We sell therapy equipment from a catalogue to rehabilitation clinics, care homes and physiotherapy schools. They ask for a motor-driven pedal trainer on a tilting stand, with supports that hold the legs of a seated patient who can't hold them.

1. Volume is 2,000 a year.
2. It moves both legs, or one leg alone, each up to 12 kg and limp.
3. The cranks turn either way at up to 64 rpm, with 6.7 N m continuous and 14 N m for short peaks. The pedal circle is at most 200 mm across, for stiff knees.
4. Each support holds an adult's foot and calf. It comes off, so that stronger patients can use a plain pedal.
5. A carer sets the tilt by hand, in steps from below 20 degrees to at least 30. The stand also folds lower for storage.
6. It stays down in its setting when a stiff leg resists the drive.
7. Patient and carer each have a stop within reach. After a stop or a power cut, a leg may sink slowly but must not drop.
8. A pedal bears 500 N from someone leaning on it; the carer's stop bears a blow of 250 N.
9. It runs from an earthed 230 V socket to GB 2099 and draws at most 108 W at full rated output.
10. It works indoors at 5 to 35 °C and is wiped down daily.
11. It lasts 2 million crank turns.
12. One person can carry it: at most 13 kg complete.
13. What stands on the floor keeps within 850 x 550 mm and doesn't slide on tiles.

# The design

**What a limp leg asks of the cranks**

I choose a crank of 88 mm, a circle of 176. Two legs nearly balance each other, so one leg alone is the hard case: 12 kg x 9.81 x 0.088 m = 10.4 N m at the worst angle. That is above the continuous rating but within the 14 N m peak. The abuse case is 500 N on one pedal. It sizes the shaft, frame and stand.

**One worm stage between the cranks**

A small 24 V motor runs best near 3,200 rpm, so 64 rpm asks for 50:1. Two belt stages of about 7:1 would need two wheels of some 110 mm and an intermediate shaft. A worm does it in one stage and lets the motor, 60 across and 92 long, lie lengthwise under the rear slope. The body stays 100 mm wide.

A worm that locks would hold a leg without power. With 4.5 degrees of friction angle, its lead angle could be no more than that, and its efficiency would be at most tan 4.5 / tan 9 = 0.50. I take 8.3 degrees: tan 8.3 / tan 12.8 = 0.64. The 70 W motor gives 0.21 N m, so the cranks get 0.21 x 50 x 0.64 = 6.7 N m. A locking worm would need about 90 W.

For one leg, the motor lifts during half a turn. During the other half friction carries most of the weight, and the motor sees about 0.3 of the lifting torque. The equivalent is 10.4 x √((1 + 0.3²)/4) = 5.4 N m, within the rating.

The worm is hardened 42CrMo4; the wheel is phosphor bronze, module 2, with 50 teeth. A 6000 ball bearing takes the worm's thrust both ways. The motor's tang floats in a slot and passes torque only.

**Stopping without a locking gear**

A falling leg drives the motor. A full bridge holds the speed, and a chopper sends the returned power to a 10 ohm resistor: 26² / 10 = 68 W. Two latching stops in series, one on the panel and one on a coiled lead for the patient, feed a relay. When either opens or the power fails, the relay parts the motor from the bridge and shorts it through 0.47 ohm, so the motor brakes.

**Shaft, cranks and pedals under 500 N**

The pedal's middle lies 153 mm from the centre plane. At the middle of its bearing the 15 mm crankshaft carries 500 x 0.132 = 66 N m, or 200 MPa; with 44 N m of torsion that makes about 230 MPa equivalent. Mild steel would have almost nothing left, so the shaft is 42CrMo4 at 30 HRC, which yields at about 750 MPa. The nearer 6002 bearing carries 500 x 175/43 = 2.0 kN, against a static rating of about 2.8 kN.

The cranks are forged C45 on the bicycle's square taper, which an ordinary puller releases. The pedal pin sees 500 x 0.052 = 26 N m where it leaves its collar: 270 MPa in 10 mm of 42CrMo4. The collar is 20 mm long, to keep the brace clear of the crank, and so the neck of the thread sees 500 x 0.072 = 36 N m: 300 MPa in 10.7 mm.

**A frame that resists twist**

The pedal load twists the keel with 500 x 0.153 = 77 N m, of which 45 N m goes into its shorter leg. In a closed tube of 40 x 15 x 2.5 that is 19 MPa of shear. An open channel of the same sheet would reach about 320 MPa. Bending adds up to 90 N m, or 81 MPa, in steel that yields at 235. A post of 50 x 20 x 3 tube, welded to the keel's side, carries the gear case. The far pedal bends it with 500 x 0.183 = 92 N m: 63 MPa across its sleeve holes, in the same steel. Steel sleeves through the post keep the screws from crushing it.

**A tilt set by hand**

A screw jack gives any angle but takes many turns, so I use two props with a cross rod that drops into notches. The working settings are 16, 25, 31 and 36.5 degrees; 6 degrees is for storage. At 16 degrees, 500 N on the forward pedal puts about 500 x 266/95 = 1.4 kN into the props. One flat link, 25 x 2.5 and 130 long, buckles at about 4 kN.

The base is 376 wide, so a pedal's middle lies inside its half width of 188 and a load there doesn't tip the stand sideways. The notches are open at the top. Lifting the deck drags the rod up a ramp into the next steeper notch. To go lower, or to leave the folded seat, the second hand lifts the rod. That makes setting quick, but only weight holds the deck down.

For carrying, a bow handle sits on the deck's front cross member. Hung from it, the trainer leans so that the folded base rests against the deck. A knock, or holding the deck upright, can still swing the base open as far as its stop at 40 degrees. A hook-and-loop strap from the box therefore binds the base's front edge to that member; drawn tight, it also keeps the rod in its folded seat.

**Holding a leg that can't hold itself**

A strap on the pedal holds the foot but lets the knee fall sideways. Each brace is therefore one ABS trough for foot and calf, at 102 degrees, lined with 5 mm of foam. A broad man's foot is about 110 mm wide at the ball. With a 14 mm collar on the pedal pin, the crank would leave room for only 101 mm inside the lining, 9 too few. With 20 mm the trough can be 64 mm to each side, which gives 2 x (64 - 2.5 - 5) = 113 mm. Beside the pedal's loop it stays narrower. A bent aluminium spine, 30 x 4, backs it. Spine and clamp plate grip the plain pedal between two M5 studs. Four nuts free both braces, and the rubber pedal loops stay on.

**Processes for 2,000 a year**

- Stand: 2.5 mm steel, laser cut and folded where needed, and a sawn cross rod, welded and powder coated.
- Frame: sawn tube, drilled in jigs.
- Shell, pods, panel and braces: injection moulded, with draft and even walls.
- Gear case and lid: die cast in A380, with seats, faces and threads machined.
- Shaft and worm: turned, then ground on their seats.
- Webbing, gasket and pedal loops: die cut.

Motor, 24 V supply, fan, bearings, switches, stops, handle, carrying strap and mat are bought.

**Heat, spills and wires**

At full output 108 W goes in and 6.7 N m x 6.7 rad/s = 45 W comes out. The other 63 W warms the fan's 16 m³/h by about 12 K at free flow, and by more through the slots. A film over keys and display, a foam seal round the panel and a collar under the knob keep wiping water out of the panel. The air slots stay open, so the shell is wiped damp, not wet.

The mains wiring stays in the nose, with a clamp on the cord and the earth core left slack. Leads to panel, sensor and stops are tied along the motor. No wire goes to the pedals.

**Building and opening it**

Frame, tray and boards come first, then the closed and greased gearbox. The right shell half is screwed to keel and post. Cord, panel and wires are laid in, and the left half closes on nine screws. Hub covers, pods and cranks follow. The deck gets its handle, the unit is bolted to the deck, the deck is hinged to the base, and pedals and braces go on last. Service runs in reverse: the unit comes off the deck, then its brackets, cranks, covers and pods come off before the shell opens.

**Check against the brief**

1. Volume: the processes suit 2,000 a year; not costed.
2. One 12 kg leg: 10.4 N m at worst and 5.4 equivalent lie within the drive's calculated figures; to be tested with them.
3. Drive: 64 rpm and a 176 mm circle are met. 6.7 and 14 N m rest on the calculated efficiency; to be tested.
4. Supports: they come off, and the 113 mm inside the lining at the ball takes a broad foot of 110. Near the top the lining leaves 120 mm for the calf. That a stout one fits isn't shown; it is to be tried on wearers before the trough's width is fixed.
5. Tilt: met, 16 to 36.5 degrees, and 6 folded.
6. Staying down: missed. The drive can push 76 N at a pedal when rated and 159 N at peak. With two 12 kg legs resting on the pedals, I estimate that the deck lifts from about 110 N at 25 degrees, 85 N at 31 and 60 N at 36.5; with one leg or lighter ones it lifts sooner. At 36.5 degrees the rear pedal also passes 19 mm beyond the hinge, so leaning on it can lift the deck. The two steep settings are for limp legs only, and at any setting a short peak against a stiff leg can lift the deck. A latch must hold the rod in its notch, though it adds another hand movement. The stand must also be fixed rigidly to the patient's chair, or it tips about its rear end, 15 mm behind the hinge, or lifts whole: one stiff leg can pull up with 159 N, and even 13 kg weighs only 128 N.
7. Stops: both are there. A single leg should sink at about 9 rpm; to be tested.
8. Loads: shaft, pin, keel, post and props hold 500 N by calculation. The load can also turn the drive backwards with up to 500 x 0.088 = 44 N m, three times its peak. Worm and wheel under that torque, the pedal body, the cranks, the whole stand, and the panel under 250 N, are to be tested.
9. Mains: the plug is met. The motor takes 24 x 3.8 = 91 W and the rest about 2 W, so 108 W needs a supply at least 86% efficient; to be measured.
10. Room and wiping: to be tested at 35 °C.
11. Life: to be tested. The weld between post and keel is the weak spot; its stress, at 500 N and in fatigue, must be worked out before release.
12. Mass: about 11 kg estimated, without latch and fixing to the chair; to be weighed with them. Carrying by the handle, with the base strapped to the deck, is to be tested too.
13. Floor: met by the 740 x 480 mat, as long as the fixing to the chair adds no more than 110 mm of length on the floor. Its grip on tiles is to be tested.

The model that follows leaves out the carrying strap, and has no latch and no fixing to the chair yet. Still to be worked out are the stress in the weld between post and keel, a latch that holds the rod in every working notch, and a clamp that fits the clinics' chairs. All three hold up its release, the last two because a patient strapped in can't get clear of a stand that lifts.

design.py (build123d, millimetres) builds the pieces and their assembly, and ends with product, the parts list, where each made piece names the folder of its shop programs. Its other words: bodies: what moves as one, the first standing still; joins: how the copies of a body hold; joints: a tree, each at 0 in the pose drawn; stops: copies that meet at the end of a range; couples: gears, screws, belts and cables; cables: drawn only; order: each copy with the way it comes from, and how far; show: about six seconds of the product at work; prop: only held or worked on; carries: the load of its use; yearly: how many are made in a year; spec: the ratings, loads, sizes and flows of such a product; drives: what moves each axis; tools: tool points with their payload. Part 1 of 5:

FILE: design.py
"""Motorised lower limb rehabilitation trainer: a worm-driven pedal unit with two leg braces on a tilting stand."""

import functools
import math
from bisect import bisect
from itertools import accumulate

from build123d import *


UP = (Align.CENTER, Align.CENTER, Align.MIN)
DOWN = (Align.CENTER, Align.CENTER, Align.MAX)
CUT = Mode.SUBTRACT
SIDES = (1, -1)


def sin(degrees):
    return math.sin(math.radians(degrees))


def cos(degrees):
    return math.cos(math.radians(degrees))


def tan(degrees):
    return math.tan(math.radians(degrees))


# ---- Stand. x = 0 is the base's rear end. On the deck, u runs from the hinge toward the patient and w stands square on it.
MAT_L, MAT_W, MAT_T, MAT_AT = 740, 480, 3, (-235, 12)
SHEET, BEND_R = 2.5, 2.5
BASE_L, BASE_W, BASE_H, BASE_FLANGE, BASE_CORNER_R, BASE_END_R = 415, 376, 25, 28, 6, 4
TIE_W, TIE_X = 25, -26
HOOK_HOLE, HOOK_X = 4, -140  # the base hangs by these holes in its foot while it is coated
HINGE_X, HINGE_Z, HINGE_GAP = -15, 15, 5
PIVOT_HOLE, BOLT_HOLE, WASHER_T, PIVOT_PLAY = 6.4, 6.6, 1.6, 0.1
TILT, TILT_FOLDED, TILT_LIFTED = 25, 6, 40
RAIL_FRONT, RAIL_LOW, DECK_TOP, RAIL_FLANGE = -415, 12, 16, 13
RAIL_Y = BASE_W / 2 - SHEET - HINGE_GAP - PIVOT_PLAY
MEMBER_W, MEMBER_H, MEMBER_BOLT = 27, 24, 14
HANDLE_PITCH, HANDLE_H, HANDLE_W, HANDLE_T, HANDLE_R, HANDLE_THREAD_L, HANDLE_DOWN = 120, 40, 16, 12, 8, 15, 14  # on the front member's web, so far under its top
PROP_U, PROP_L, PROP_W, PROP_ANGLE = -168, 130, 25, 30
PROP_Y = RAIL_Y + WASHER_T + PIVOT_PLAY
ROD_D, ROD_L, ROD_HOLE = 6, 392, 6.2
ROD_X = HINGE_X + PROP_U * cos(TILT) - PROP_L * cos(PROP_ANGLE)
ROD_Z = HINGE_Z - PROP_U * sin(TILT) - PROP_L * sin(PROP_ANGLE)
NOTCH_PITCH, NOTCH_RAMP = 20, 35
NOTCHES = [ROD_X + k * NOTCH_PITCH for k in range(-1, 3)]
PROP_FOLDED = math.degrees(math.asin((HINGE_Z - PROP_U * sin(TILT_FOLDED) - ROD_Z) / PROP_L))
PARK_X = HINGE_X + PROP_U * cos(TILT_FOLDED) - PROP_L * cos(PROP_FOLDED)  # the rod lies here when the stand is folded
HAT_W, HAT_H, HAT_CROWN, HAT_L, HAT_R, HAT_EAR_Y, HAT_BOLT_Y = 25, 30, 90, 156, 8, 64, 28

# ---- Frame of the unit
UNIT_U, BAR_SPAN = -218, 366
BAR_US = (UNIT_U - BAR_SPAN / 2, UNIT_U + BAR_SPAN / 2)
FLOOR_W = DECK_TOP + HAT_H
TUBE_WALL, TUBE_R = 1.5, 2
BAR_W, BAR_H, BAR_L = 25, 15, 150
KEEL_W, KEEL_H, KEEL_WALL = 40, 15, 2.5
KEEL_LOW = FLOOR_W + BAR_H
KEEL_TOP = KEEL_LOW + KEEL_H
SLEEVE_D, SLEEVE_HOLE = 10, 10.1  # sleeves are welded through the tubes where screws would crush them
POST_W, POST_D, POST_WALL, POST_TOP = 50, 20, 3, 199
WELD_LEG, WELD_LAND = 3, 1.5  # the post laps the keel's side and is welded to it all round, flush below
KEEL_SCREWS, POST_SCREWS = (-315, -175), (150, 186)  # hold the right shell half: u along the keel, w up the post
FRAME_THREAD, TRAY_CLEAR = 3, 3.4  # keel and post are tapped M3 for shell and tray
TAP_PILOT, TAP_CLEAR, DRIVER_HOLE = 2.8, 3.8, 8
TRAY_T, TRAY_FRONT, TRAY_REAR, TRAY_LEFT, TRAY_RIGHT = 1.5, -322, -87, -39, 37
TRAY_SCREWS, EARTH_AT = (-298, -130), (-312, -8)
STANDOFF_D, STANDOFF_H = 4.2, 10
PCB_T, PCB_HOLE = 1.6, 3.2
SUPPLY_L, SUPPLY_W, SUPPLY_H, SUPPLY_AT, SUPPLY_HOLES = 101.6, 50.8, 29, (-236, -10), (95.25, 44.45)  # the 2 x 4 inch format
DRIVE_L, DRIVE_W, DRIVE_AT, DRIVE_HOLES = 92, 68, (-136, 0), (84, 60)
DRIVE_SOCKETS = {"power": (-31, -27), "motor": (39, -7), "panel": (6, -29), "sensor": (-14, -29), "stop": (27, -29), "fan": (-30, 29), "dump": (-11, 27)}
POWER_WAYS = {"power": 2, "motor": 2, "dump": 3}
DUMP_L, DUMP_W, DUMP_H, DUMP_FEET, DUMP_FOOT_T, DUMP_SCREW, DUMP_PITCH = 49, 14.2, 14.8, 29, 2.5, 3, (21.4, 39.7)  # the braking resistor, in the usual 50 W housing
SINK_W, SINK_L, SINK_T, SINK_FACE, SINK_MID = 50, 55, 4, 30, 115  # its plate stands under the fan, and leads heat into the post
POWER_PLUG, SIGNAL_PLUG = (3.96, 8.5, 15), (2.5, 5.8, 10)  # JST VH and XH: pitch, width, height with the plug in

# ---- Shell, in u and w. Each row: a point of the seam, the point where the flat side begins, and the fullness between them.
HALF, WALL = 50, 2.8
RIM = [
    (-402, 52, -323, 66, 3), (-385, 47.5, -321, 63, 3.5), (-350, 47, -312, 61, 3.5), (-300, 47, -285, 61, 3.5),
    (-245, 47, -243, 61, 3.5), (-190, 47, -190, 61, 3.5), (-135, 47, -140, 61, 3.5), (-90, 47, -112, 61, 3.5),
    (-55, 47.5, -102, 63, 3.5), (-37, 52, -98, 66, 3), (-33, 68, -96, 72, 2.6), (-42, 85, -95, 82, 2.4),
    (-51, 104, -94, 102, 2.3), (-52, 132, -94, 130, 2.3), (-53, 165, -95, 158, 2.3), (-64, 196, -102, 176, 2.3),
    (-88, 218, -115, 186, 2.3), (-120, 241, -143, 208, 2.3), (-155, 266, -178, 233, 2.3), (-190, 290, -210, 255, 2.3),
    (-230, 308, -243, 269, 2.3), (-270, 316, -274, 275, 2.3), (-305, 316, -298, 275, 2.3), (-335, 308, -311, 271, 2.3),
    (-353, 290, -317, 262, 2.3), (-357, 267, -316, 249, 2.3), (-355, 249, -311, 233, 2.3), (-361, 240, -318, 220, 2.3),
    (-377, 227, -333, 207, 2.3), (-387, 204, -343, 194, 2.3), (-385, 178, -343, 176, 2.3), (-372, 151, -335, 152, 2.3),
    (-358, 127, -316, 124, 2.3), (-354, 111, -290, 104, 2.3), (-360, 101, -272, 88, 2.3), (-374, 95, -300, 76, 2.1),
    (-392, 87, -317, 72, 2.1), (-405, 70, -323, 69, 2.4),
]
SHELL_DRAFT = 1.5
HUB_U, HUB_W, HUB_HOLE = -249, 220, 44
SKIRT_SCREWS = [(-359, 54), (-249, 54), (-136, 54)]  # low enough to pass under the keel
POD_NOTCH, POD_NOTCH_W, POD_NOTCH_H = (-373, 60), 5, 7  # the small window behind the front pod
SHELL_SCREWS = [(-346, 123, 190), (-372, 216, 140), (-315, 278, 130), (-233, 287, 70), (-80, 94, 0)]  # u, w, way of its tie rib
SHELL_SCREWS += [(-72, 166, 0)]
RECESS_D, RECESS_FLOOR, SPIGOT_H, SPIGOT_D, BOSS_D, PILOT_FLOOR = 7.2, 5.5, 2.5, 6.4, 10.6, 8
FLOOR_VENTS, REAR_VENTS, VENT_W, VENT_L = range(-220, -155, 10), range(118, 150, 10), 3.5, 22
LIP_H, LIP_IN, LIP_T, LIP_PLAY, LIP_FROM = 2, 1.5, 1.2, 0.15, (118, 154)  # the seam's tongue, above these w in front and behind
FAN_AT, FAN_SEAT, FAN_SLOTS, FAN_SLOT_PITCH, FAN_LEAD_CLIP = (-308, 175), 38, 7, 6, (-205, 175)  # in the right half
MAINS_AT, MAINS_WAY, MAINS_Y = (-372, 152), 208, 19  # switch and fuse lie in the right half's nose, away from crank and pedal
MAINS_L, MAINS_W, MAINS_R, MAINS_DEEP, MAINS_WALL, SWITCH_X, FUSE_X = 46, 24, 2.5, 10, 2.2, 10, -12.5  # their well
FUSE_D, FUSE_FLATS, HOLE_PLAY = 12, 11, 0.2
CORD_AT, CORD_WAY, CORD_D, CORD_NECK = (-356, 108), 155, 6.5, 9
GRIP_BACK, GRIP_PITCH, GRIP_H, GRIP_SQUEEZE = 15, 18, 8.5, 0.8  # the cord's clamp
BOOT_R, BOOT_TURN, BOOT_D, BOOT_TIP, BOOT_RIBS = 50, 50, 13, 10, 9
POD_SPAN, POD_L, POD_R, POD_TIP, POD_DROP, POD_WALL = 392, 290, 43, 18, 2, 2.5
POD_US = (UNIT_U - POD_SPAN / 2, UNIT_U + POD_SPAN / 2)
POD_BAR = (POD_SPAN - BAR_SPAN) / 2
SADDLE_HALF, SADDLE_NOSE, SEAM = 48, 7, 0.3
POD_SCREW_Y, PAD_Y = 64, 112
COVER_D, COVER_H, COVER_BORE, COVER_BEAD, COVER_PLAY = 56, 4, 20, 0.4, 0.25
COVER_TABS, COVER_TAB_W, COVER_TAB_T, COVER_TAB_DRAFT, COVER_SKIRT = 6, 6, 1, 3, HUB_HOLE - 0.2  # its snap tabs
COVER_SEAT_D, COVER_SEAT = COVER_D + 1.2, HALF - 0.8  # the cover is let into the side, with a seam round it

# ---- Control panel: x runs down the rear slope, z = 0 is its face
PANEL_AT, PANEL_SLOPE = (-140, 256.5), 35
PANEL_L, PANEL_W, PANEL_R, PANEL_H, PANEL_T = 170, 54, 14, 20, 2
BRIM, COLLAR_TOP, COLLAR_H, COLLAR_FLARE, COLLAR_BLEND = 4, -2.2, 16, 15, 2  # the panel's brim laps over a collar of the shell
SEAL_W, SEAL_T, SEAL_ROOM = 6, 2, 1.3  # the halves close on a foam seal round its skirt and squeeze it by a third
PANEL_PEGS, PEG_DEPTH, PEG_D, PEG_HOLE = (-50, 50), 15, 4, 4.2
KNOB_X, KNOB_D, KNOB_H = -64, 32, 11
KNOB_HOLE, KNOB_COLLAR_D, KNOB_COLLAR_H = 7.4, 10.4, 2.5  # a collar under the knob keeps spills from its shaft
CRUSH = 0.13  # what the knob's ribs give
DISPLAY_X, DISPLAY_L, DISPLAY_W, LENS_L, LENS_W, LENS_T = -30, 14, 30, 22, 40, 1
KEY_X, KEY_Y, KEY_HOLE, STOP_X, STOP_KEY = -7, 9, 15, 28, (1.7, 9.8)  # the stop button's key recess is IEC 60947-5-1's: width, reach
OVERLAY_X, OVERLAY_L, OVERLAY_W, OVERLAY_R, OVERLAY_T = -18, 54, 46, 4, 0.15
HAND_X, HAND_D, HAND_FLATS, HAND_PLUG_H = 66, 12, 11, 31  # the M12 socket of the hand-held stop
HAND_STOP_AT, HAND_STOP_L, HAND_STOP_W, HAND_STOP_TRAVEL = (-14, 226), 90, 30, 4
COIL_AT, COIL_R, COIL_PITCH, COIL_TURNS, COIL_WIRE = (32, 108), 11, 5, 21, 3  # its coiled lead
STOP_BAY, PANEL_RIB_H, LEDGE_H = 16, 12, 14  # ribs round the stop button and ledges under them bear a blow on it
PANEL_RIBS = (STOP_X - STOP_BAY, STOP_X + STOP_BAY)
CONTROL_X, CONTROL_L, CONTROL_W, CONTROL_DEPTH, CONTROL_HOLES = -36, 82, 44, 12, (72, 35)  # so deep that the keys' plungers touch the overlay
CONTROL_SOCKET, BUZZER_AT = (-11, 17.5), (-23, -15.8)

# ---- Worm drive, about the crankshaft; z points to the left side
MODULE, TEETH, LEAD, PRESSURE, BACKLASH = 2, 50, 6.35, 20, 0.25  # the worm has one start, four turns an inch
HELIX = math.degrees(math.acos(math.pi * MODULE / LEAD))
CENTRES, WHEEL_FACE = 57.5, 14
WHEEL_R = MODULE * TEETH / cos(HELIX) / 2
WHEEL_HUB_D, WHEEL_HUB_L, WHEEL_SEAT = 28, 22, 17
WHEEL_WEB, WHEEL_RIM_D, WHEEL_DRAFT, WHEEL_FILLET = 5, 85, 3, 3
SENSOR_R, SENSOR_ANGLE = 36, 180
MAGNET_D, MAGNET_H, MAGNET_SEAT, MAGNET_DEEP, MAGNET_SCREW = 8, 3, 8.2, 5.5, 3
WORM_D, WORM_ROOT, WORM_NECK, WORM_HALF, WORM_GROOVE, WORM_TURNS = 17.8, 8.8, 8.6, 13, 1.3, 7
WORM_TIP, WORM_JOURNAL, WORM_COLLAR, WORM_COLLAR_D, THRUST_Z, WORM_END = -35, 7.97, 31, 12.5, 38, 57
WORM_FIRST = -3.375 * LEAD  # where the groove begins, on +x
TANG, TANG_L, TANG_PLAY = 3, 7, 0.1  # the motor's tang floats in the worm's slot, and passes torque alone
MOTOR_FACE, MOTOR_D, MOTOR_L, MOTOR_PILOT, MOTOR_SHAFT, MOTOR_SHAFT_L, MOTOR_BOLTS = 62, 60, 92, 28, 8, 11, 48
CASE_R, CASE_WALL, CASE_BACK, LID_FACE, CASE_MOUNT, STOCK = 58.5, 3, -12, 15.5, -20, 0.5
TUNNEL_D, TUNNEL_BORE, FLANGE_T, FLANGE_HALF = 25, 19.4, 6.5, 31
CASE_BOLTS = [(s * 16, y) for y in (-30, -80) for s in SIDES]
LID_BOLT_R, LID_ANGLES, LUG_D, LID_EAR, PILOT_D = 63.5, (90, 210, 330), 11, 20, 111
GASKET_T, GASKET_ROOM = 1, 0.8  # the lid lands on the case's lugs, and squeezes the gasket by 20%
CASE_RIM, RIM_R, LID_SPIGOT = LID_FACE - GASKET_ROOM, CASE_R + 0.9, PILOT_D - 0.14
MAIN_BEARING, THRUST_BEARING = (15, 20.4, 32, 9), (10, 15.1, 26, 8)  # 6002 and 6000: bore, inner ring, outside, width
TIP_BUSH = (8, 12, 8)  # bore, outside, length
THRUST_SEAT, THRUST_END, TIP_MOUTH = THRUST_BEARING[2] + 0.02, THRUST_Z + THRUST_BEARING[3], WORM_TIP + TIP_BUSH[2]
BEARING_GRIP = 0.01  # on the radius: N7 in the case, and half of it (k5) on the shafts
LID_SEAT = MAIN_BEARING[2] + 0.02  # H7: this bearing floats, and the lid pulls off by hand
BEARING_Z, END_PLAY, BEARING_BOSS_D, BEARING_LIP_D = 17, 0.3, 38, 25
SEAT_Z = BEARING_Z + MAIN_BEARING[3]
SENSOR_BOSS, SENSOR_GAP, SENSOR_L = 24, 1.5, 25
SHAFT_D, COLLAR_D, SHAFT_TAP, SHAFT_DRILL = 14.9, 20, 19, 23
SQUARE, TAPER, TAPER_L, TAPER_RUN_OUT = 12.6, 2, 21, 5  # the bicycle's square taper, ISO 6695
TAPER_GRIP, TAPER_DRAW, TAPER_CORNER = 0.03, 1.5, 2.5  # the screw draws the crank up so tight, with so much room left to take it up
KEY_B, KEY_L, KEY_DEEP, KEY_HIGH = 5, 20, 3, 2.3  # DIN 6885 A
CLIP_GROOVE, WORM_CLIP_GROOVE, CLIP_SLOT = 16.2, 9.6, 1.1  # DIN 471, 17 x 1 and 10 x 1
BORE_CLIP_SLOT = 1.3  # DIN 472, 26 x 1.2

# ---- Cranks and pedals
CRANK_L, CRANK_ANGLE, CRANK_MID = 88, -4.5, 67
HUB_IN, HUB_OUT, HUB_FLOOR, CRANK_WASHER_T, EYE_IN, EYE_OUT = 57, 80, 72, 2, 61, 81
CRANK_HUB_D, CRANK_BLEND, FORGE_DRAFT, FORGE_STOCK = 31.5, 3, 6, 2
EXTRACTOR_D, EXTRACTOR_PITCH, EXTRACTOR_L = 22, 1, 6.5  # the crank puller's thread M22 x 1, ISO 6695
CAP_D, CAP_H, CAP_THREAD_L = 25, 2, 4.5  # the dust cap screws into it
CRANK_ROWS = [  # x, half width, inner and outer side from the parting
    (0, 14, 7, 11.5), (11, 13, 7, 11), (22, 10, 6.5, 8.5), (38, 7.5, 6, 5.5), (58, 7, 5.5, 6),
    (69, 8.5, 6, 9), (79, 11.5, 7, 15), (86, 12.5, 7, 15), (100.5, 12.5, 7, 15),
]
PEDAL_THREAD, PEDAL_PITCH, PEDAL_THREAD_L = 12.7, 1.27, 16  # the pedal thread 1/2 in x 20
THREAD_RELIEF, NUT_RELIEF = 3.15, 1.85
SPINDLE_D, SPINDLE_COLLAR_D, SPINDLE_COLLAR, SPINDLE_FLATS, SPINDLE_FLATS_L = 9.96, 17, 20, 15, 10  # a 15 mm spanner fits beside the pedal's loop
BUSH_SEAT, BUSH_L, BUSH_T, PEDAL_CAP = 11.94, 10, 1, (23, 19.6)
PEDAL_L, PEDAL_W, PEDAL_H, PEDAL_WALL, NUT_WELL_D, NUT_WELL = 102, 46, 20.4, 2.5, 19.5, 17
BARB_DEEP, BARB_W, BARB_L, BARB_H, BARB_PLAY = 6, 5, 3, 0.4, 0.3  # the pedal cap's barbs, in windows of the nut's well
TREAD_L, TREAD_H = 6, 2  # lugs that keep the brace from sliding along the pedal
PEDAL_RIBS = (-36, -22, -8, 8, 22, 36)
PEDAL_Y = EYE_OUT + SPINDLE_COLLAR + END_PLAY + BUSH_T + PEDAL_L / 2
JOURNAL_END = SPINDLE_COLLAR + PEDAL_L - NUT_WELL + 2 * BUSH_T + 2 * END_PLAY
SPINDLE_END = JOURNAL_END + 13
LOOP_T, LOOP_W, LOOP_WAIST, LOOP_TAIL, LOOP_DEPTH, LOOP_R = 3, 50, 33, 25, 71, 40
LOOP_WINDOWS = [(0, 24, 20, 4), (-22, 20, 14, 6.5), (17, 20, 6, 2.5)]  # height on the leg, width, length, corner
STUD_X, STUD_D, LOOP_HOLES = 17, 4, (0, -14, 14)
LEFT_SOLE, RIGHT_SOLE = 45, 67

# ---- Braces, about the pedal's axis: x toward the heel, z toward the knee
SPINE_W, SPINE_T, SPINE_R, SPINE_TOE, SPINE_L, SPINE_END_R = 30, 4, 8, -53, 255, 6
SOLE_Z = PEDAL_H / 2 + SPINE_T
HEEL_X, CALF_LEAN, HEEL_CUT = 106, 12, 11
BRACE_T, LINER_T, STRAP_T, BRACE_DRAFT, BRACE_FLAT = 2.5, 5, 1.5, 3, 12
FOOT_HALF, FOOT_R, TOE_R, ARCH_HALF, HEEL_HALF, BALL_X, WAIST_X, ARCH_X, TOE_BREAK, TOE_DROOP = 64, 25, 46, 52, 47, -35, -15, 0, -75, 10  # narrow as far as WAIST_X, beside the pedal's loop
ANKLE, CALF = (90, 52), (300, 69)  # height above the heel, half width
BRACE_EDGE = [  # the rim seen from the side: x, z, corner radius
    (-124, -8, 0), (-121, 14, 10), (-104, 26, 30), (-93, 53, 7), (0, 62, 60), (31, 71, 20), (58, 54, 40), (98, 24, 1.5),
    (86, 58, 40), (65, 95, 30), (51, 165, 200), (60, 298, 28), (178, 287, 0),
]
CLAMP_BLOCK, CLAMP_TOE, CLAMP_HEEL, CLAMP_R, CLAMP_PLAY = 20, -53, 46, 5, 0.3
CLAMP_X = (PEDAL_W + CLAMP_BLOCK) / 2 + CLAMP_PLAY
CLAMP_DRAW = PEDAL_H - CLAMP_BLOCK  # the nuts bend the plate so far, on to the blocks: 1400 N on the pedal
CLAMP_WALL, CLAMP_STUD, CLAMP_HOLE = 2, 5, 5.5
SOLE_RIVETS, CALF_RIVETS, RIVET_D, RIVET_HOLE, RIVET_HEAD = (-12, 72), (115, 240), 4, 4.1, 7
TOE_RIVET, INSTEP_RIVET = 8, 24  # from the strap's end
STRAP_W, NARROW_W, KEEPER_W = 50, 40, 18
TOE_STRAP_X, TOE_STRAP_TOP = -75, 84
INSTEP_AT, INSTEP_LEAN, INSTEP_L = (56, 38), 46, 92
ANKLE_STRAP, CALF_STRAP = (90, 86, 121), (200, 104, 142)  # lower edge above the heel, depth of the rim and of the shin
STRAP_TAIL, HOOK_PILE, KEEPER_AT = 24, 0.4, 205


# ---------------------------------------------------------------- shapes that several pieces use
def outline(points, plane=Plane.XY):
    """A flat face through corners (x, y) or (x, y, radius)."""
    face = Face(Wire.make_polygon([p[:2] for p in points]))
    for p in points:
        if len(p) > 2 and p[2]:
            face = face.fillet_2d(p[2], [min(face.vertices(), key=lambda v: math.dist((v.X, v.Y), p[:2]))])
    return plane.location * face


def lathe(*points):
    """Half a section (radius, z), to be revolved about Z."""
    return outline(points, Plane.XZ)


def rounded_box(length, width, radius=0, z=0):
    return outline([(a * length / 2, b * width / 2, radius) for a, b in ((1, 1), (-1, 1), (-1, -1), (1, -1))], Plane.XY.offset(z))


def peg(x, y, z0, z1, d0, d1=None):
    """A round boss or pin along Z, d0 across at z0 and d1 at z1."""
    return Pos(x, y, 0) * Solid.revolve(lathe((0, z0), (d0 / 2, z0), ((d1 or d0) / 2, z1), (0, z1)), 360, Axis.Z)


def block(x0, x1, y0, y1, z0, z1, draft=0):
    """A box whose sides lean in from z0 to z1 by the draft."""
    lean = abs(z1 - z0) * tan(draft)
    ends = [outline([(x0 + e, y0 + e), (x1 - e, y0 + e), (x1 - e, y1 - e), (x0 + e, y1 - e)], Plane.XY.offset(z)) for e, z in ((0, z0), (lean, z1))]
    if not draft:
        return Solid.extrude(ends[0], (0, 0, z1 - z0))
    return Solid.make_loft([f.outer_wire() for f in ends], ruled=True)


def strip(path, thickness, plane):
    """The edge view of a bent strip. path: start, heading, and legs (straight length, turn to the left, inside radius) along its middle."""
    start, heading, legs = path
    left = lambda a: Vector(-sin(a), cos(a))
    at, sides = Vector(*start), ([], [])
    ends = [Edge.make_line(at + left(heading) * thickness / 2, at - left(heading) * thickness / 2)]
    for length, turn, radius in legs:
        to = at + Vector(cos(heading), sin(heading)) * length
        arm = math.copysign(radius + thickness / 2, turn)
        centre = to + left(heading) * arm
        for side, off in zip(sides, (thickness / 2, -thickness / 2)):
            side.append(Edge.make_line(at + left(heading) * off, to + left(heading) * off))
            if turn:
                side.append(Edge.make_three_point_arc(*(centre - left(heading + turn * f) * (arm - off) for f in (0, 0.5, 1))))
        heading += turn
        at = centre - left(heading) * arm
    ends.append(Edge.make_line(at + left(heading) * thickness / 2, at - left(heading) * thickness / 2))
    return plane.location * Face(Wire([ends[0], *sides[0], ends[1], *sides[1][::-1]]))


def belt(rolls, first, last, thickness, lead=4, tail=None):
    """The path of a strap drawn anticlockwise round rolls (x, y, radius), from heading first to heading last."""
    headings, runs = [first], [lead]
    for (x0, y0, r0), (x1, y1, r1) in zip(rolls, rolls[1:]):
        apart = math.dist((x0, y0), (x1, y1))
        heading = math.degrees(math.atan2(y1 - y0, x1 - x0) - math.asin((r1 - r0) / apart))
        headings.append(headings[-1] + (heading - headings[-1]) % 360)
        runs.append(math.sqrt(apart**2 - (r1 - r0) ** 2))
    headings.append(headings[-1] + (last - headings[-1]) % 360)
    x, y, r = rolls[0]
    start = (x + (r + thickness / 2) * sin(first) - lead * cos(first), y - (r + thickness / 2) * cos(first) - lead * sin(first))
    return start, first, [(run, b - a, roll[2]) for run, a, b, roll in zip(runs, headings, headings[1:], rolls)] + [(tail or lead, 0, 0)]


def evenly(points, count):
    """count + 1 points at even steps along a run of close points."""
    run = [0, *accumulate((b - a).length for a, b in zip(points, points[1:]))]
    spots = [(bisect(run, s := run[-1] * k / count) - 1, s) for k in range(1, count)]
    return [points[0], *(points[i] + (points[i + 1] - points[i]) * ((s - run[i]) / (run[i + 1] - run[i])) for i, s in spots), points[-1]]


def blended(body, other, radius, chosen):
    """Two solids as one, with a fillet on the chosen edges of their meeting."""
    both = body.fuse(other).solid()
    return both.fillet(radius, [edge for edge in new_edges(body, other, combined=both) if chosen(edge)])


def tube(width, height, wall, plane):
    """The section of a rectangular steel tube."""
    return plane.location * Face(rounded_box(width, height, TUBE_R + wall - TUBE_WALL).outer_wire(), [rounded_box(width - 2 * wall, height - 2 * wall, TUBE_R - TUBE_WALL).outer_wire()])


# ---------------------------------------------------------------- catalogue units
ROTARY_ENCODER_W = 12  # body width
ROTARY_ENCODER_DEEP = 13.2  # body length, across the rows of pins
ROTARY_ENCODER_H = 6.5  # from the board to the seat behind the panel
ROTARY_ENCODER_BUSH = 7  # bush's thread, 0.75 pitch
ROTARY_ENCODER_BUSH_L = 5  # bush's length
ROTARY_ENCODER_SHAFT = 6  # shaft's diameter
ROTARY_ENCODER_SHAFT_L = 15  # shaft's end above the seat
ROTARY_ENCODER_FLAT = 4.5  # shaft across its flat
ROTARY_ENCODER_FLAT_L = 7  # flat's length
ROTARY_ENCODER_PINS = [(-2.5, -7.5), (0, -7.5), (2.5, -7.5), (-2.5, 7), (2.5, 7)]  # pins' places: A, C, B, then the switch's two
ROTARY_ENCODER_LUG = 5.6  # holding lugs' distance from the axis, along x


def make_rotary_encoder_body():
    down = (Align.CENTER, Align.CENTER, Align.MAX)
    with BuildPart() as body:
        Box(ROTARY_ENCODER_W - 0.8, ROTARY_ENCODER_DEEP, ROTARY_ENCODER_H, align=down)
        chamfer(body.edges().filter_by(Axis.Z), 0.8)
        Box(ROTARY_ENCODER_W, 9, 1, align=down)  # the steel frame, folded down at both sides
        with Locations(*[(s * (ROTARY_ENCODER_W / 2 - 0.3), 0, 0) for s in (-1, 1)]):
            Box(0.6, 5, ROTARY_ENCODER_H - 1, align=down)
        with Locations(*[(s * ROTARY_ENCODER_LUG, 0, -ROTARY_ENCODER_H + 2) for s in (-1, 1)]):
            Box(0.6, 2.1, 5, align=down)  # lugs through the board
        for x, y in ROTARY_ENCODER_PINS:
            side = math.copysign(1, y)
            with Locations((x, y - side * 1.3, -ROTARY_ENCODER_H + 1.5)):
                Box(0.8, 3, 0.4)
            with Locations((x, y, -ROTARY_ENCODER_H + 1.7)):
                Box(0.8, 0.4, 5.2, align=down)
        Cylinder(ROTARY_ENCODER_BUSH / 2, ROTARY_ENCODER_BUSH_L, align=(Align.CENTER, Align.CENTER, Align.MIN))
        chamfer(body.edges().group_by(Axis.Z)[-1], 0.4)
        with Locations((0, 0, -3)):
            Cylinder(2.55, ROTARY_ENCODER_BUSH_L + 3, align=(Align.CENTER, Align.CENTER, Align.MIN), mode=Mode.SUBTRACT)
    return body.part


def make_rotary_encoder_shaft():
    up, shoulder = (Align.CENTER, Align.CENTER, Align.MIN), ROTARY_ENCODER_BUSH_L + 0.55
    with BuildPart() as shaft:
        with Locations((0, 0, -2.4)):
            Cylinder(2.5, shoulder + 3, align=up)  # the neck that runs in the bush
        with Locations((0, 0, shoulder)):
            Cylinder(ROTARY_ENCODER_SHAFT / 2, ROTARY_ENCODER_SHAFT_L - shoulder, align=up)
        chamfer(shaft.edges().group_by(Axis.Z)[-1], 0.5)
        with Locations((0, ROTARY_ENCODER_FLAT - ROTARY_ENCODER_SHAFT / 2, ROTARY_ENCODER_SHAFT_L - ROTARY_ENCODER_FLAT_L)):
            Box(ROTARY_ENCODER_SHAFT, ROTARY_ENCODER_SHAFT, ROTARY_ENCODER_FLAT_L, align=(Align.CENTER, Align.MIN, Align.MIN), mode=Mode.SUBTRACT)
    return shaft.part


TACT_SWITCH_W = 6  # body, both ways
TACT_SWITCH_H = 12  # height of the button's top over the board
TACT_SWITCH_HB = 3.5  # height of the body over the board
TACT_SWITCH_BUTTON = 3.5  # button diameter
TACT_SWITCH_RIM = 12  # height of the button's round part; below H if a square head for a cap stands on it
TACT_SWITCH_SQ = 0.0  # side of the square head, 0 if none
TACT_SWITCH_PX = 6.5  # terminals apart along x, middle of hole or pad
TACT_SWITCH_PY = 4.5  # terminals apart along y
TACT_SWITCH_LEG = 0.7  # terminal width
TACT_SWITCH_PIN = 3.5  # terminal length below the board's top, 0 for surface mount
TACT_SWITCH_SPAN = 7  # width over the terminals


def make_tact_switch_body():
    side, pin = TACT_SWITCH_W / 2, TACT_SWITCH_PX / 2
    leg = [(side - 0.3, 1), (side - 0.3, 1.3), (side + 0.7, 1.3), (side + 0.7, 0.3), (TACT_SWITCH_SPAN / 2, 0.3), (TACT_SWITCH_SPAN / 2, 0), (side + 0.4, 0), (side + 0.4, 1)]
    if TACT_SWITCH_PIN:  # kinked, so that it holds in the board until it is soldered
        leg = [(side - 0.3, 1), (side - 0.3, 1.3), (pin + 0.15, 1.3), (pin + 0.15, 0), (TACT_SWITCH_SPAN / 2, -1), (pin + 0.15, -2), (pin + 0.1, -TACT_SWITCH_PIN),
               (pin - 0.1, -TACT_SWITCH_PIN), (pin - 0.15, -2), (TACT_SWITCH_SPAN / 2 - 0.3, -1), (pin - 0.15, 0), (pin - 0.15, 1)]
    with BuildPart() as body:
        with Locations((0, 0, (TACT_SWITCH_HB - 0.4) / 2)):
            Box(TACT_SWITCH_W, TACT_SWITCH_W, TACT_SWITCH_HB - 0.4)
        with Locations((0, 0, TACT_SWITCH_HB - 0.2)):
            Box(TACT_SWITCH_W - 0.3, TACT_SWITCH_W - 0.3, 0.4)  # the steel cover
        with Locations(*[(s * 0.38 * TACT_SWITCH_W, t * 0.38 * TACT_SWITCH_W, TACT_SWITCH_HB + 0.1) for s in (-1, 1) for t in (-1, 1)]):
            Cylinder(0.07 * TACT_SWITCH_W, 0.2)  # the pegs that rivet it on
        with Locations((0, 0, TACT_SWITCH_HB)):
            Cylinder(TACT_SWITCH_BUTTON / 2 + 0.1, 2.6, mode=Mode.SUBTRACT)
        for y in (-TACT_SWITCH_PY / 2, TACT_SWITCH_PY / 2):
            with BuildSketch(Plane.XZ.offset(y)):
                with BuildLine():
                    Polyline(*leg, close=True)
                make_face()
                mirror(about=Plane.YZ)
            extrude(amount=TACT_SWITCH_LEG / 2, both=True)
    return body.part


def make_tact_switch_button():
    with BuildPart() as button:
        with Locations((0, 0, TACT_SWITCH_HB - 0.8)):
            Cylinder(TACT_SWITCH_BUTTON / 2, TACT_SWITCH_RIM - TACT_SWITCH_HB + 0.8, align=(Align.CENTER, Align.CENTER, Align.MIN))
        chamfer(button.faces().sort_by(Axis.Z)[-1].edges(), 0.15)
        if TACT_SWITCH_SQ:
            with Locations((0, 0, (TACT_SWITCH_RIM + TACT_SWITCH_H) / 2)):
                Box(TACT_SWITCH_SQ, TACT_SWITCH_SQ, TACT_SWITCH_H - TACT_SWITCH_RIM)  # a cap presses onto it
    return button.part


ROCKER_SWITCH_L = 21  # rim length, in front of the panel
ROCKER_SWITCH_W = 15  # rim width
ROCKER_SWITCH_RIM = 2  # rim thickness
ROCKER_SWITCH_CUT_L = 19.2  # cut-out length
ROCKER_SWITCH_CUT_W = 13  # cut-out width
ROCKER_SWITCH_PANEL_MIN = 0.8  # thinnest panel
ROCKER_SWITCH_PANEL_MAX = 2.5  # thickest panel
ROCKER_SWITCH_DEPTH = 12.5  # body depth behind the panel's front, without the tabs
ROCKER_SWITCH_TILT = 10  # tilt of the rocker to either side
ROCKER_SWITCH_TAB_W = 4.8  # width of the push-on tabs
ROCKER_SWITCH_TAB_L = 7.5  # length of the tabs
ROCKER_SWITCH_TABS = [[0, 0], [7, 0]]  # tabs' places, x and y


def make_rocker_switch_housing():
    with BuildPart() as housing:
        with Locations((0, 0, ROCKER_SWITCH_RIM / 2)):
            Box(ROCKER_SWITCH_L, ROCKER_SWITCH_W, ROCKER_SWITCH_RIM)
        fillet(housing.edges().filter_by(Axis.Z), 1)
        chamfer(housing.faces().sort_by(Axis.Z)[-1].edges(), 0.5)
        with Locations((0, 0, -ROCKER_SWITCH_DEPTH / 2)):
            Box(ROCKER_SWITCH_CUT_L - 0.3, ROCKER_SWITCH_CUT_W - 0.3, ROCKER_SWITCH_DEPTH)
        with BuildSketch(Plane.XZ):  # snap wedges at both ends; their slopes take every panel thickness
            end = ROCKER_SWITCH_CUT_L / 2 - 0.2
            Polygon((end, -ROCKER_SWITCH_PANEL_MIN), (end + 0.75, -ROCKER_SWITCH_PANEL_MAX - 0.4), (end, -ROCKER_SWITCH_DEPTH * 0.65), align=None)
            mirror(about=Plane.YZ)
        extrude(amount=ROCKER_SWITCH_CUT_W * 0.22, both=True)
        with Locations((0, 0, -2.5 - ROCKER_SWITCH_L / 10)):  # well for the rocker
            Box(ROCKER_SWITCH_CUT_L - 2.3, ROCKER_SWITCH_CUT_W - 1.7, ROCKER_SWITCH_L, align=(Align.CENTER, Align.CENTER, Align.MIN), mode=Mode.SUBTRACT)
        with Locations(Location((0, 0, ROCKER_SWITCH_RIM / 2), (90, 0, 0))):
            Cylinder(0.65, ROCKER_SWITCH_CUT_W - 0.8, mode=Mode.SUBTRACT)  # the rocker's pivots snap in here
        with Locations(*[(x, y, -ROCKER_SWITCH_DEPTH - ROCKER_SWITCH_TAB_L / 2) for x, y in ROCKER_SWITCH_TABS]):
            Box(0.8, ROCKER_SWITCH_TAB_W, ROCKER_SWITCH_TAB_L)
        with Locations(*[Location((x, y, -ROCKER_SWITCH_DEPTH - ROCKER_SWITCH_TAB_L * 0.6), (0, 90, 0)) for x, y in ROCKER_SWITCH_TABS]):
            Cylinder(ROCKER_SWITCH_TAB_W / 7, 2, mode=Mode.SUBTRACT)
    return housing.part


def make_rocker_switch_rocker():
    r, slope = ROCKER_SWITCH_CUT_L / 2 - 1.3, math.tan(math.radians(ROCKER_SWITCH_TILT))
    top = ROCKER_SWITCH_RIM / 2 + 0.3  # height of the V's bottom above the pivot
    with BuildPart() as level:
        with BuildSketch(Plane.XZ):
            Circle(r)
            Polygon((0, top), (r, top + r * slope), (r, -2), (-r, -2), (-r, top + r * slope), align=None, mode=Mode.INTERSECT)
        extrude(amount=ROCKER_SWITCH_CUT_W / 2 - 1, both=True)
        with Locations(Location((0, 0, 0), (90, 0, 0))):
            Cylinder(0.6, ROCKER_SWITCH_CUT_W - 0.9)
        with BuildSketch(Plane(Location((0.55 * r, 0, top + 0.55 * r * slope), (0, -ROCKER_SWITCH_TILT, 0)))):
            Rectangle(r * 0.4, 0.6)  # I: on
        extrude(amount=-0.2, mode=Mode.SUBTRACT)
        with BuildSketch(Plane(Location((-0.55 * r, 0, top + 0.55 * r * slope), (0, ROCKER_SWITCH_TILT, 0)))):
            Circle(r * 0.2)  # O: off
            Circle(r * 0.2 - 0.5, mode=Mode.SUBTRACT)
        extrude(amount=-0.2, mode=Mode.SUBTRACT)
    with BuildPart() as rocker:
        with Locations(Location((0, 0, ROCKER_SWITCH_RIM / 2), (0, -ROCKER_SWITCH_TILT, 0))):
            add(level.part)
    return rocker.part


EMERGENCY_STOP_D = 16  # threaded body in the hole
EMERGENCY_STOP_COLLAR = 20  # collar diameter
EMERGENCY_STOP_COLLAR_H = 5  # collar height
EMERGENCY_STOP_HEAD = 30  # mushroom head diameter
EMERGENCY_STOP_HEAD_H = 14  # head height
EMERGENCY_STOP_RISE = 27  # head's top above the panel, without a key
EMERGENCY_STOP_TRAVEL = 4  # travel to the latch
EMERGENCY_STOP_KEY_D = 0  # lock barrel in the head, 0 for twist release
EMERGENCY_STOP_PANEL = 2  # panel thickness that it is drawn for
EMERGENCY_STOP_MAX_PANEL = 3.5  # thickest panel
EMERGENCY_STOP_NUT = 20  # fixing ring diameter
EMERGENCY_STOP_NUT_H = 4  # fixing ring height
EMERGENCY_STOP_DEEP = 28  # depth behind the panel's front, without solder tabs
EMERGENCY_STOP_BLOCK_W = 8.8  # width of one contact block
EMERGENCY_STOP_BLOCK_L = 17.8  # length of the contact blocks
EMERGENCY_STOP_BLOCKS = 2  # contact blocks side by side
EMERGENCY_STOP_SCREW = 0  # head of a terminal screw, turned from behind (0: solder tabs)
EMERGENCY_STOP_TERM_W = 2.8  # solder tab's width (0: screw terminals)
EMERGENCY_STOP_TERM_T = 0.5  # solder tab's thickness
EMERGENCY_STOP_TERM_L = 6  # solder tab's length


def make_emergency_stop_body():
    with BuildPart() as body:
        Cylinder(EMERGENCY_STOP_COLLAR / 2, EMERGENCY_STOP_COLLAR_H, align=(Align.CENTER, Align.CENTER, Align.MIN))
        fillet(body.edges().group_by(Axis.Z)[-1], 1.2)
        Cylinder(EMERGENCY_STOP_D / 2, EMERGENCY_STOP_MAX_PANEL + EMERGENCY_STOP_NUT_H + 2, rotation=(180, 0, 0), align=(Align.CENTER, Align.CENTER, Align.MIN))
        add(block(0, STOP_KEY[1] - 0.2, 0.1 - STOP_KEY[0] / 2, STOP_KEY[0] / 2 - 0.1, 0.2 - EMERGENCY_STOP_PANEL, 0))  # its lug keeps it from turning
        with Locations((0, 0, EMERGENCY_STOP_COLLAR_H)):
            Cylinder(0.41 * EMERGENCY_STOP_D + 0.15, 2 * EMERGENCY_STOP_TRAVEL + 2, mode=Mode.SUBTRACT)  # the head's stem slides here
    return body.part


def make_emergency_stop_head():
    with BuildPart() as head:
        with Locations((0, 0, EMERGENCY_STOP_RISE - EMERGENCY_STOP_HEAD_H / 2)):
            Cylinder(EMERGENCY_STOP_HEAD / 2, EMERGENCY_STOP_HEAD_H)
        fillet(head.edges().group_by(Axis.Z)[-1], 0.5 * EMERGENCY_STOP_HEAD_H)
        fillet(head.edges().group_by(Axis.Z)[0], 1.5)
        with Locations((0, 0, EMERGENCY_STOP_COLLAR_H - 0.8)):
            Cylinder(0.41 * EMERGENCY_STOP_D, EMERGENCY_STOP_RISE - EMERGENCY_STOP_COLLAR_H - 2, align=(Align.CENTER, Align.CENTER, Align.MIN))
        if EMERGENCY_STOP_KEY_D:
            with Locations((0, 0, EMERGENCY_STOP_RISE - 1)):
                Cylinder(EMERGENCY_STOP_KEY_D / 2, 5, align=(Align.CENTER, Align.CENTER, Align.MIN))
            with Locations((0, 0, EMERGENCY_STOP_RISE + 4)):
                Box(2, 0.55 * EMERGENCY_STOP_KEY_D, 6, mode=Mode.SUBTRACT)  # keyway
        else:
            with BuildSketch(Plane.XY.offset(EMERGENCY_STOP_RISE)):  # arrows that show the way to turn
                for a in (0, 120, 240):
                    SlotArc(CenterArc((0, 0), 0.19 * EMERGENCY_STOP_HEAD, a, 60), 0.035 * EMERGENCY_STOP_HEAD)
                    with Locations(Location((0.19 * EMERGENCY_STOP_HEAD * math.cos(math.radians(a)), 0.19 * EMERGENCY_STOP_HEAD * math.sin(math.radians(a)), 0), (0, 0, a + 30))):
                        RegularPolygon(0.07 * EMERGENCY_STOP_HEAD, 3)
            extrude(amount=-0.7, mode=Mode.SUBTRACT)
    return head.part


def make_emergency_stop_nut():
    with BuildPart() as nut:
        with Locations((0, 0, -EMERGENCY_STOP_PANEL - EMERGENCY_STOP_NUT_H / 2)):
            Cylinder(EMERGENCY_STOP_NUT / 2, EMERGENCY_STOP_NUT_H)
            with PolarLocations(EMERGENCY_STOP_NUT / 2, 12):
                Cylinder(0.05 * EMERGENCY_STOP_NUT, EMERGENCY_STOP_NUT_H, mode=Mode.SUBTRACT)
            Cylinder(EMERGENCY_STOP_D / 2, EMERGENCY_STOP_NUT_H, mode=Mode.SUBTRACT)
    return nut.part


def make_emergency_stop_contacts():
    top = -EMERGENCY_STOP_MAX_PANEL - EMERGENCY_STOP_NUT_H - 2
    with BuildPart() as contacts:
        with Locations((0, 0, top - 3)):
            Box(EMERGENCY_STOP_COLLAR, EMERGENCY_STOP_COLLAR, 6)  # coupling on the body's end
        fillet(contacts.edges().filter_by(Axis.Z), 2)
        with Locations((0, 0, (top - 6 - EMERGENCY_STOP_DEEP) / 2)):
            with GridLocations(EMERGENCY_STOP_BLOCK_W, 0, EMERGENCY_STOP_BLOCKS, 1):
                Box(EMERGENCY_STOP_BLOCK_W - 0.3, EMERGENCY_STOP_BLOCK_L, EMERGENCY_STOP_DEEP + top - 6)
        if EMERGENCY_STOP_SCREW:
            with GridLocations(EMERGENCY_STOP_BLOCK_W, EMERGENCY_STOP_BLOCK_L, EMERGENCY_STOP_BLOCKS, 2):
                with Locations((0, 0, 8 - EMERGENCY_STOP_DEEP)):
                    Box(4.5, 12, 4.5, mode=Mode.SUBTRACT)  # the wire goes in at the block's end
            with GridLocations(EMERGENCY_STOP_BLOCK_W, EMERGENCY_STOP_BLOCK_L - 10, EMERGENCY_STOP_BLOCKS, 2):
                with Locations((0, 0, -EMERGENCY_STOP_DEEP)):
                    Cylinder(EMERGENCY_STOP_SCREW / 2 + 0.5, 6, mode=Mode.SUBTRACT)
                with Locations((0, 0, 2.2 - EMERGENCY_STOP_DEEP)):
                    Cylinder(EMERGENCY_STOP_SCREW / 2, 2.4)  # terminal screw, sunk
                with Locations((0, 0, 1 - EMERGENCY_STOP_DEEP)):
                    Box(EMERGENCY_STOP_SCREW, 1, 1.6, mode=Mode.SUBTRACT)
        else:
            with Locations((0, 0, -EMERGENCY_STOP_DEEP - EMERGENCY_STOP_TERM_L / 2)):
                with GridLocations(EMERGENCY_STOP_BLOCK_W, EMERGENCY_STOP_BLOCK_L - 1.6 * EMERGENCY_STOP_TERM_W, EMERGENCY_STOP_BLOCKS, 2):
                    Box(EMERGENCY_STOP_TERM_W, EMERGENCY_STOP_TERM_T, EMERGENCY_STOP_TERM_L)
    return contacts.part


FLANGED_BUSH_BORE = 10  # shaft diameter
FLANGED_BUSH_OD = 12  # housing bore
FLANGED_BUSH_L = 10  # length in all, flange included
FLANGED_BUSH_FLANGE = 18  # flange diameter
FLANGED_BUSH_T = 1  # flange thickness
FLANGED_BUSH_CH = 0.8  # length of the lead-in outside


def make_flanged_bush_bush():
    with BuildPart() as bush:
        with Locations((0, 0, FLANGED_BUSH_T - FLANGED_BUSH_L)):
            Cylinder(FLANGED_BUSH_OD / 2, FLANGED_BUSH_L, align=(Align.CENTER, Align.CENTER, Align.MIN))
        chamfer(bush.edges().filter_by(GeomType.CIRCLE).sort_by(Axis.Z)[0], FLANGED_BUSH_CH, FLANGED_BUSH_CH * math.tan(math.radians(30)), reference=bush.faces().filter_by(GeomType.CYLINDER)[0])
        Cylinder(FLANGED_BUSH_FLANGE / 2, FLANGED_BUSH_T, align=(Align.CENTER, Align.CENTER, Align.MIN))
        Cylinder(FLANGED_BUSH_BORE / 2, 3 * FLANGED_BUSH_L, mode=Mode.SUBTRACT)
        rims = bush.edges().filter_by(GeomType.CIRCLE)
        chamfer(rims.group_by(Axis.Z)[-1].sort_by(SortBy.RADIUS)[0], 0.3 * FLANGED_BUSH_T)
        fillet(rims.group_by(Axis.Z)[-1].sort_by(SortBy.RADIUS)[-1], 0.2 * FLANGED_BUSH_T)
    return bush.part


PARALLEL_KEY_B = 5  # width
PARALLEL_KEY_H = 5  # height
PARALLEL_KEY_L = KEY_L  # length over the round ends
PARALLEL_KEY_CHAMFER = 0.3  # chamfer of the long edges


def make_parallel_key_key():
    with BuildPart() as key:
        with BuildSketch():
            SlotOverall(PARALLEL_KEY_L, PARALLEL_KEY_B)
        extrude(amount=PARALLEL_KEY_H)
        chamfer(key.faces().sort_by(Axis.Z)[0].edges() + key.faces().sort_by(Axis.Z)[-1].edges(), PARALLEL_KEY_CHAMFER)
    return key.part


EXTERNAL_CIRCLIP_T = 1  # ring thickness
WHEEL_CIRCLIP = (CLIP_GROOVE, 3.8, 2.3, 1.7, 3.4, 3.3)  # groove, height of the lugs, width opposite the gap, plier holes, width of a lug, gap
WORM_CIRCLIP = (WORM_CLIP_GROOVE, 3.3, 1.8, 1.5, 3, 2.4)


def make_external_circlip_ring(groove, lug, width, hole, wide, gap):
    inner = groove / 2  # it sits on the groove's floor
    across = gap / 2 + wide / 2  # from the middle to a plier hole
    with BuildPart() as ring:
        with BuildSketch() as flat:
            with Locations((0, 0.2 * width)):
                Circle(inner + 0.8 * width)  # off centre: the ring thins towards its lugs
            with Locations((-across, -0.6 * inner), (across, -0.6 * inner)):
                Rectangle(wide, inner + lug, align=(Align.CENTER, Align.MAX))
            Circle(inner + lug, mode=Mode.INTERSECT)
            Circle(inner, mode=Mode.SUBTRACT)
            Rectangle(gap, inner + 2 * lug, align=(Align.CENTER, Align.MAX), mode=Mode.SUBTRACT)
            fillet(flat.vertices(), 0.15 * width)
            down = math.sqrt((inner + lug - hole) ** 2 - across**2)
            with Locations((-across, -down), (across, -down)):
                Circle(hole / 2, mode=Mode.SUBTRACT)  # for the pliers
        extrude(amount=EXTERNAL_CIRCLIP_T)
    return ring.part


INTERNAL_CIRCLIP_T = 1.2  # ring thickness
INTERNAL_CIRCLIP_LUG = 4.7  # height of the lugs, across the ring
INTERNAL_CIRCLIP_B = 2.8  # ring's width opposite the gap
INTERNAL_CIRCLIP_HOLE = 2  # plier holes
INTERNAL_CIRCLIP_GROOVE = 27.2  # groove diameter
INTERNAL_CIRCLIP_GAP = 5.3  # gap between the lugs, fitted

def make_internal_circlip_ring():
    outer = INTERNAL_CIRCLIP_GROOVE / 2  # it presses on the groove's floor
    reach, across = outer - INTERNAL_CIRCLIP_LUG + INTERNAL_CIRCLIP_HOLE, INTERNAL_CIRCLIP_GAP / 2 + INTERNAL_CIRCLIP_HOLE  # a plier hole from the middle of the ring, and of the gap
    turn = math.asin(across / reach)
    with BuildPart() as ring:
        with BuildSketch() as flat:
            Circle(outer + INTERNAL_CIRCLIP_B)
            with Locations((0, -0.2 * INTERNAL_CIRCLIP_B)):
                Circle(outer - 0.8 * INTERNAL_CIRCLIP_B, mode=Mode.SUBTRACT)  # off centre: the ring thins towards its lugs
            with Locations(Location((0, 0, 0), (0, 0, math.degrees(turn)))):
                with Locations((-INTERNAL_CIRCLIP_GAP / 4, -outer)):
                    Rectangle(2 * INTERNAL_CIRCLIP_HOLE + INTERNAL_CIRCLIP_GAP / 2, 2 * INTERNAL_CIRCLIP_LUG)
            mirror(about=Plane.YZ)
            Circle(outer, mode=Mode.INTERSECT)
            Rectangle(INTERNAL_CIRCLIP_GAP, 2 * outer, align=(Align.CENTER, Align.MAX), mode=Mode.SUBTRACT)
            fillet(flat.vertices(), 0.2 * INTERNAL_CIRCLIP_B)
            with Locations(*[(side * across, -reach * math.cos(turn)) for side in (-1, 1)]):
                Circle(INTERNAL_CIRCLIP_HOLE / 2, mode=Mode.SUBTRACT)  # for the pliers
        extrude(amount=INTERNAL_CIRCLIP_T)
    return ring.part


FAN_S = 50  # side of the square frame
FAN_T = 10  # depth of the frame
FAN_P = 40  # pitch of the four screw holes
FAN_HOLE = 4.3  # screw hole
FAN_FL = 5  # thickness of each of the two flanges
FAN_BORE = 47  # air duct's inner diameter
FAN_HUB = 24  # rotor hub's diameter
FAN_BLADES = 7  # blades
FAN_ARMS = 3  # struts that hold the motor
FAN_ARM = 2  # depth of the struts
FAN_WIRE = 1.2  # lead's outer diameter


def make_fan_frame():
    with BuildPart() as frame:
        with BuildSketch(Plane.XY, Plane.XY.offset(FAN_T - FAN_FL)):
            RectangleRounded(FAN_S, FAN_S, (FAN_S - FAN_P) * 0.42)
        extrude(amount=FAN_FL)
        with Locations((0, 0, FAN_T / 2)):
            Cylinder(FAN_S / 2 - 0.2, FAN_T)
            Cylinder(FAN_BORE / 2, FAN_T, mode=Mode.SUBTRACT)
        with Locations((0, 0, FAN_ARM / 2)):
            Cylinder(FAN_HUB / 2, FAN_ARM)  # motor's base, with the circuit board inside
        reach = (FAN_BORE + 1 - FAN_HUB) / 2 + 1
        for k in range(FAN_ARMS):
            with Locations(Location((0, 0, 0), (0, 0, 360 / FAN_ARMS * k - 90)) * Location((FAN_HUB / 2 - 1 + reach / 2, 0, FAN_ARM / 2))):
                Box(reach, 2 * FAN_WIRE + 1.4, FAN_ARM)
        with Locations(*[(x, y, FAN_T / 2) for x in (-FAN_P / 2, FAN_P / 2) for y in (-FAN_P / 2, FAN_P / 2)]):
            Cylinder(FAN_HOLE / 2, FAN_T, mode=Mode.SUBTRACT)
        with Locations((0, -FAN_HUB / 2 + 1 - FAN_S / 2, FAN_WIRE / 2)):
            Box(2 * FAN_WIRE + 0.1, FAN_S, FAN_WIRE + 0.1, mode=Mode.SUBTRACT)  # the leads' channel, out through the flange
    return frame.part


def make_fan_rotor():
    low, high = FAN_ARM + 0.4, FAN_T - 0.5
    tall, tip = high - low - 0.8, FAN_BORE / 2 - 0.012 * FAN_S - 0.1
    with BuildPart() as blade:
        for r, lean in ((FAN_HUB / 2 - 0.6, 48), (tip + 2, 28)):
            c, s = math.cos(math.radians(lean)), math.sin(math.radians(lean))
            half = tall / s / 2 * 0.94
            with BuildSketch(Plane((r, 0, (low + high) / 2), (0, c, s), (1, 0, 0))):
                with BuildLine():
                    ThreePointArc((-half, 0), (0, half * 0.14 + 0.5 + FAN_S / 150), (half, 0))
                    ThreePointArc((half, 0), (0, half * 0.14), (-half, 0))
                make_face()
        loft()
        with Locations((0, 0, (low + high) / 2)):
            Cylinder(tip, high - low, mode=Mode.INTERSECT)
    with BuildPart() as rotor:
        with Locations((0, 0, (low + high) / 2)):
            Cylinder(FAN_HUB / 2, high - low)
        fillet(rotor.edges().group_by(Axis.Z)[-1], FAN_HUB * 0.04)
        for k in range(FAN_BLADES):
            add(blade.part.rotate(Axis.Z, 360 / FAN_BLADES * k))
    return rotor.part


RUBBER_FOOT_D = 15  # diameter at the product
RUBBER_FOOT_D2 = 12.5  # diameter at the floor
RUBBER_FOOT_H = 8  # height
RUBBER_FOOT_HOLE = 3.3  # hole for the screw
RUBBER_FOOT_SINK = 6.8  # recess for the screw's head
RUBBER_FOOT_SEAT = 2.2  # from the product to the face under the screw's head
RUBBER_FOOT_WASHER = 8.4  # washer's outside diameter


def make_rubber_foot_foot():
    with BuildPart() as foot:
        with Locations((0, 0, -RUBBER_FOOT_H / 2)):
            Cone(RUBBER_FOOT_D2 / 2, RUBBER_FOOT_D / 2, RUBBER_FOOT_H)
        fillet(foot.edges().group_by(Axis.Z)[0], 0.08 * RUBBER_FOOT_H + 0.3)
        with Locations((0, 0, -RUBBER_FOOT_H / 2)):
            Cylinder(RUBBER_FOOT_HOLE / 2, RUBBER_FOOT_H, mode=Mode.SUBTRACT)
        with Locations((0, 0, -(RUBBER_FOOT_H + RUBBER_FOOT_SEAT) / 2)):
            Cylinder(RUBBER_FOOT_SINK / 2, RUBBER_FOOT_H - RUBBER_FOOT_SEAT, mode=Mode.SUBTRACT)
        with Locations((0, 0, 0.5 - RUBBER_FOOT_SEAT)):
            Cylinder(RUBBER_FOOT_WASHER / 2, 1, mode=Mode.SUBTRACT)  # the washer, moulded in
    return foot.part


def make_rubber_foot_washer():
    with BuildPart() as washer:
        with Locations((0, 0, 0.5 - RUBBER_FOOT_SEAT)):
            Cylinder(RUBBER_FOOT_WASHER / 2, 1)
            Cylinder(RUBBER_FOOT_HOLE / 2, 1, mode=Mode.SUBTRACT)
    return washer.part


RING_TERMINAL_HOLE = 4.3  # hole in the ring
RING_TERMINAL_B = 8  # ring's outer diameter
RING_TERMINAL_T = 0.75  # ring thickness
RING_TERMINAL_F = 7  # from the stud's axis to the sleeve
RING_TERMINAL_H = 10  # sleeve length
RING_TERMINAL_BARREL = 3.3  # barrel's outer diameter; its bore is BARREL - 2 T
RING_TERMINAL_BARRELL = 4.8  # barrel length
RING_TERMINAL_SLEEVE = 4.3  # sleeve diameter before crimping


def make_ring_terminal_terminal():
    with BuildPart() as terminal:
        with BuildSketch():
            Circle(RING_TERMINAL_B / 2)
            with Locations((RING_TERMINAL_F / 2 - 0.1, 0)):
                Rectangle(RING_TERMINAL_F - 0.2, 0.85 * RING_TERMINAL_BARREL)  # the neck, which runs into the barrel
            Circle(RING_TERMINAL_HOLE / 2, mode=Mode.SUBTRACT)
        extrude(amount=RING_TERMINAL_T)
        with BuildSketch(Plane.YZ.offset(RING_TERMINAL_F - 0.8)):
            with Locations((0, RING_TERMINAL_BARREL / 2)):
                Circle(RING_TERMINAL_BARREL / 2)
                Circle(RING_TERMINAL_BARREL / 2 - RING_TERMINAL_T, mode=Mode.SUBTRACT)
        extrude(amount=RING_TERMINAL_BARRELL)
    return terminal.part


def make_ring_terminal_sleeve():
    with BuildPart() as sleeve:
        with BuildSketch(Plane.YZ.offset(RING_TERMINAL_F)):
            with Locations((0, RING_TERMINAL_BARREL / 2)):
                Circle(RING_TERMINAL_SLEEVE / 2)
                Circle(RING_TERMINAL_BARREL / 2 + 0.03, mode=Mode.SUBTRACT)
        extrude(amount=RING_TERMINAL_H)
        fillet(sleeve.edges().filter_by(GeomType.CIRCLE).group_by(Axis.X)[-1].sort_by(SortBy.RADIUS)[-1], 0.2)
    return sleeve.part


WELD_STUD_M = 4  # thread, major diameter
WELD_STUD_PITCH = 0.7  # thread pitch
WELD_STUD_L = 10  # length from the sheet, flange included
WELD_STUD_FLANGE = 5.5  # flange diameter
WELD_STUD_H = 1  # flange thickness, 0.7 to 1.4


def make_weld_stud_stud():
    up = (Align.CENTER, Align.CENTER, Align.MIN)
    with BuildPart() as stud:
        Cylinder(WELD_STUD_FLANGE / 2, WELD_STUD_H, align=up)
        chamfer(stud.edges().group_by(Axis.Z)[-1], 0.25 * WELD_STUD_H)
        Cylinder(WELD_STUD_M / 2 - 0.33 * WELD_STUD_PITCH, 2, align=up)  # plain neck, where the rolled thread runs out
        with Locations((0, 0, 2)):
            Cylinder(WELD_STUD_M / 2, WELD_STUD_L - 2, align=up)  # the thread, at its major diameter
        chamfer(stud.edges().group_by(Axis.Z)[-1], 0.6 * WELD_STUD_PITCH)
    return stud.part


SPRING_WASHER_OD = 7.6  # outer diameter, greatest
SPRING_WASHER_S = 0.9  # thickness, pressed flat
SPRING_WASHER_B = 1.5  # width of the section
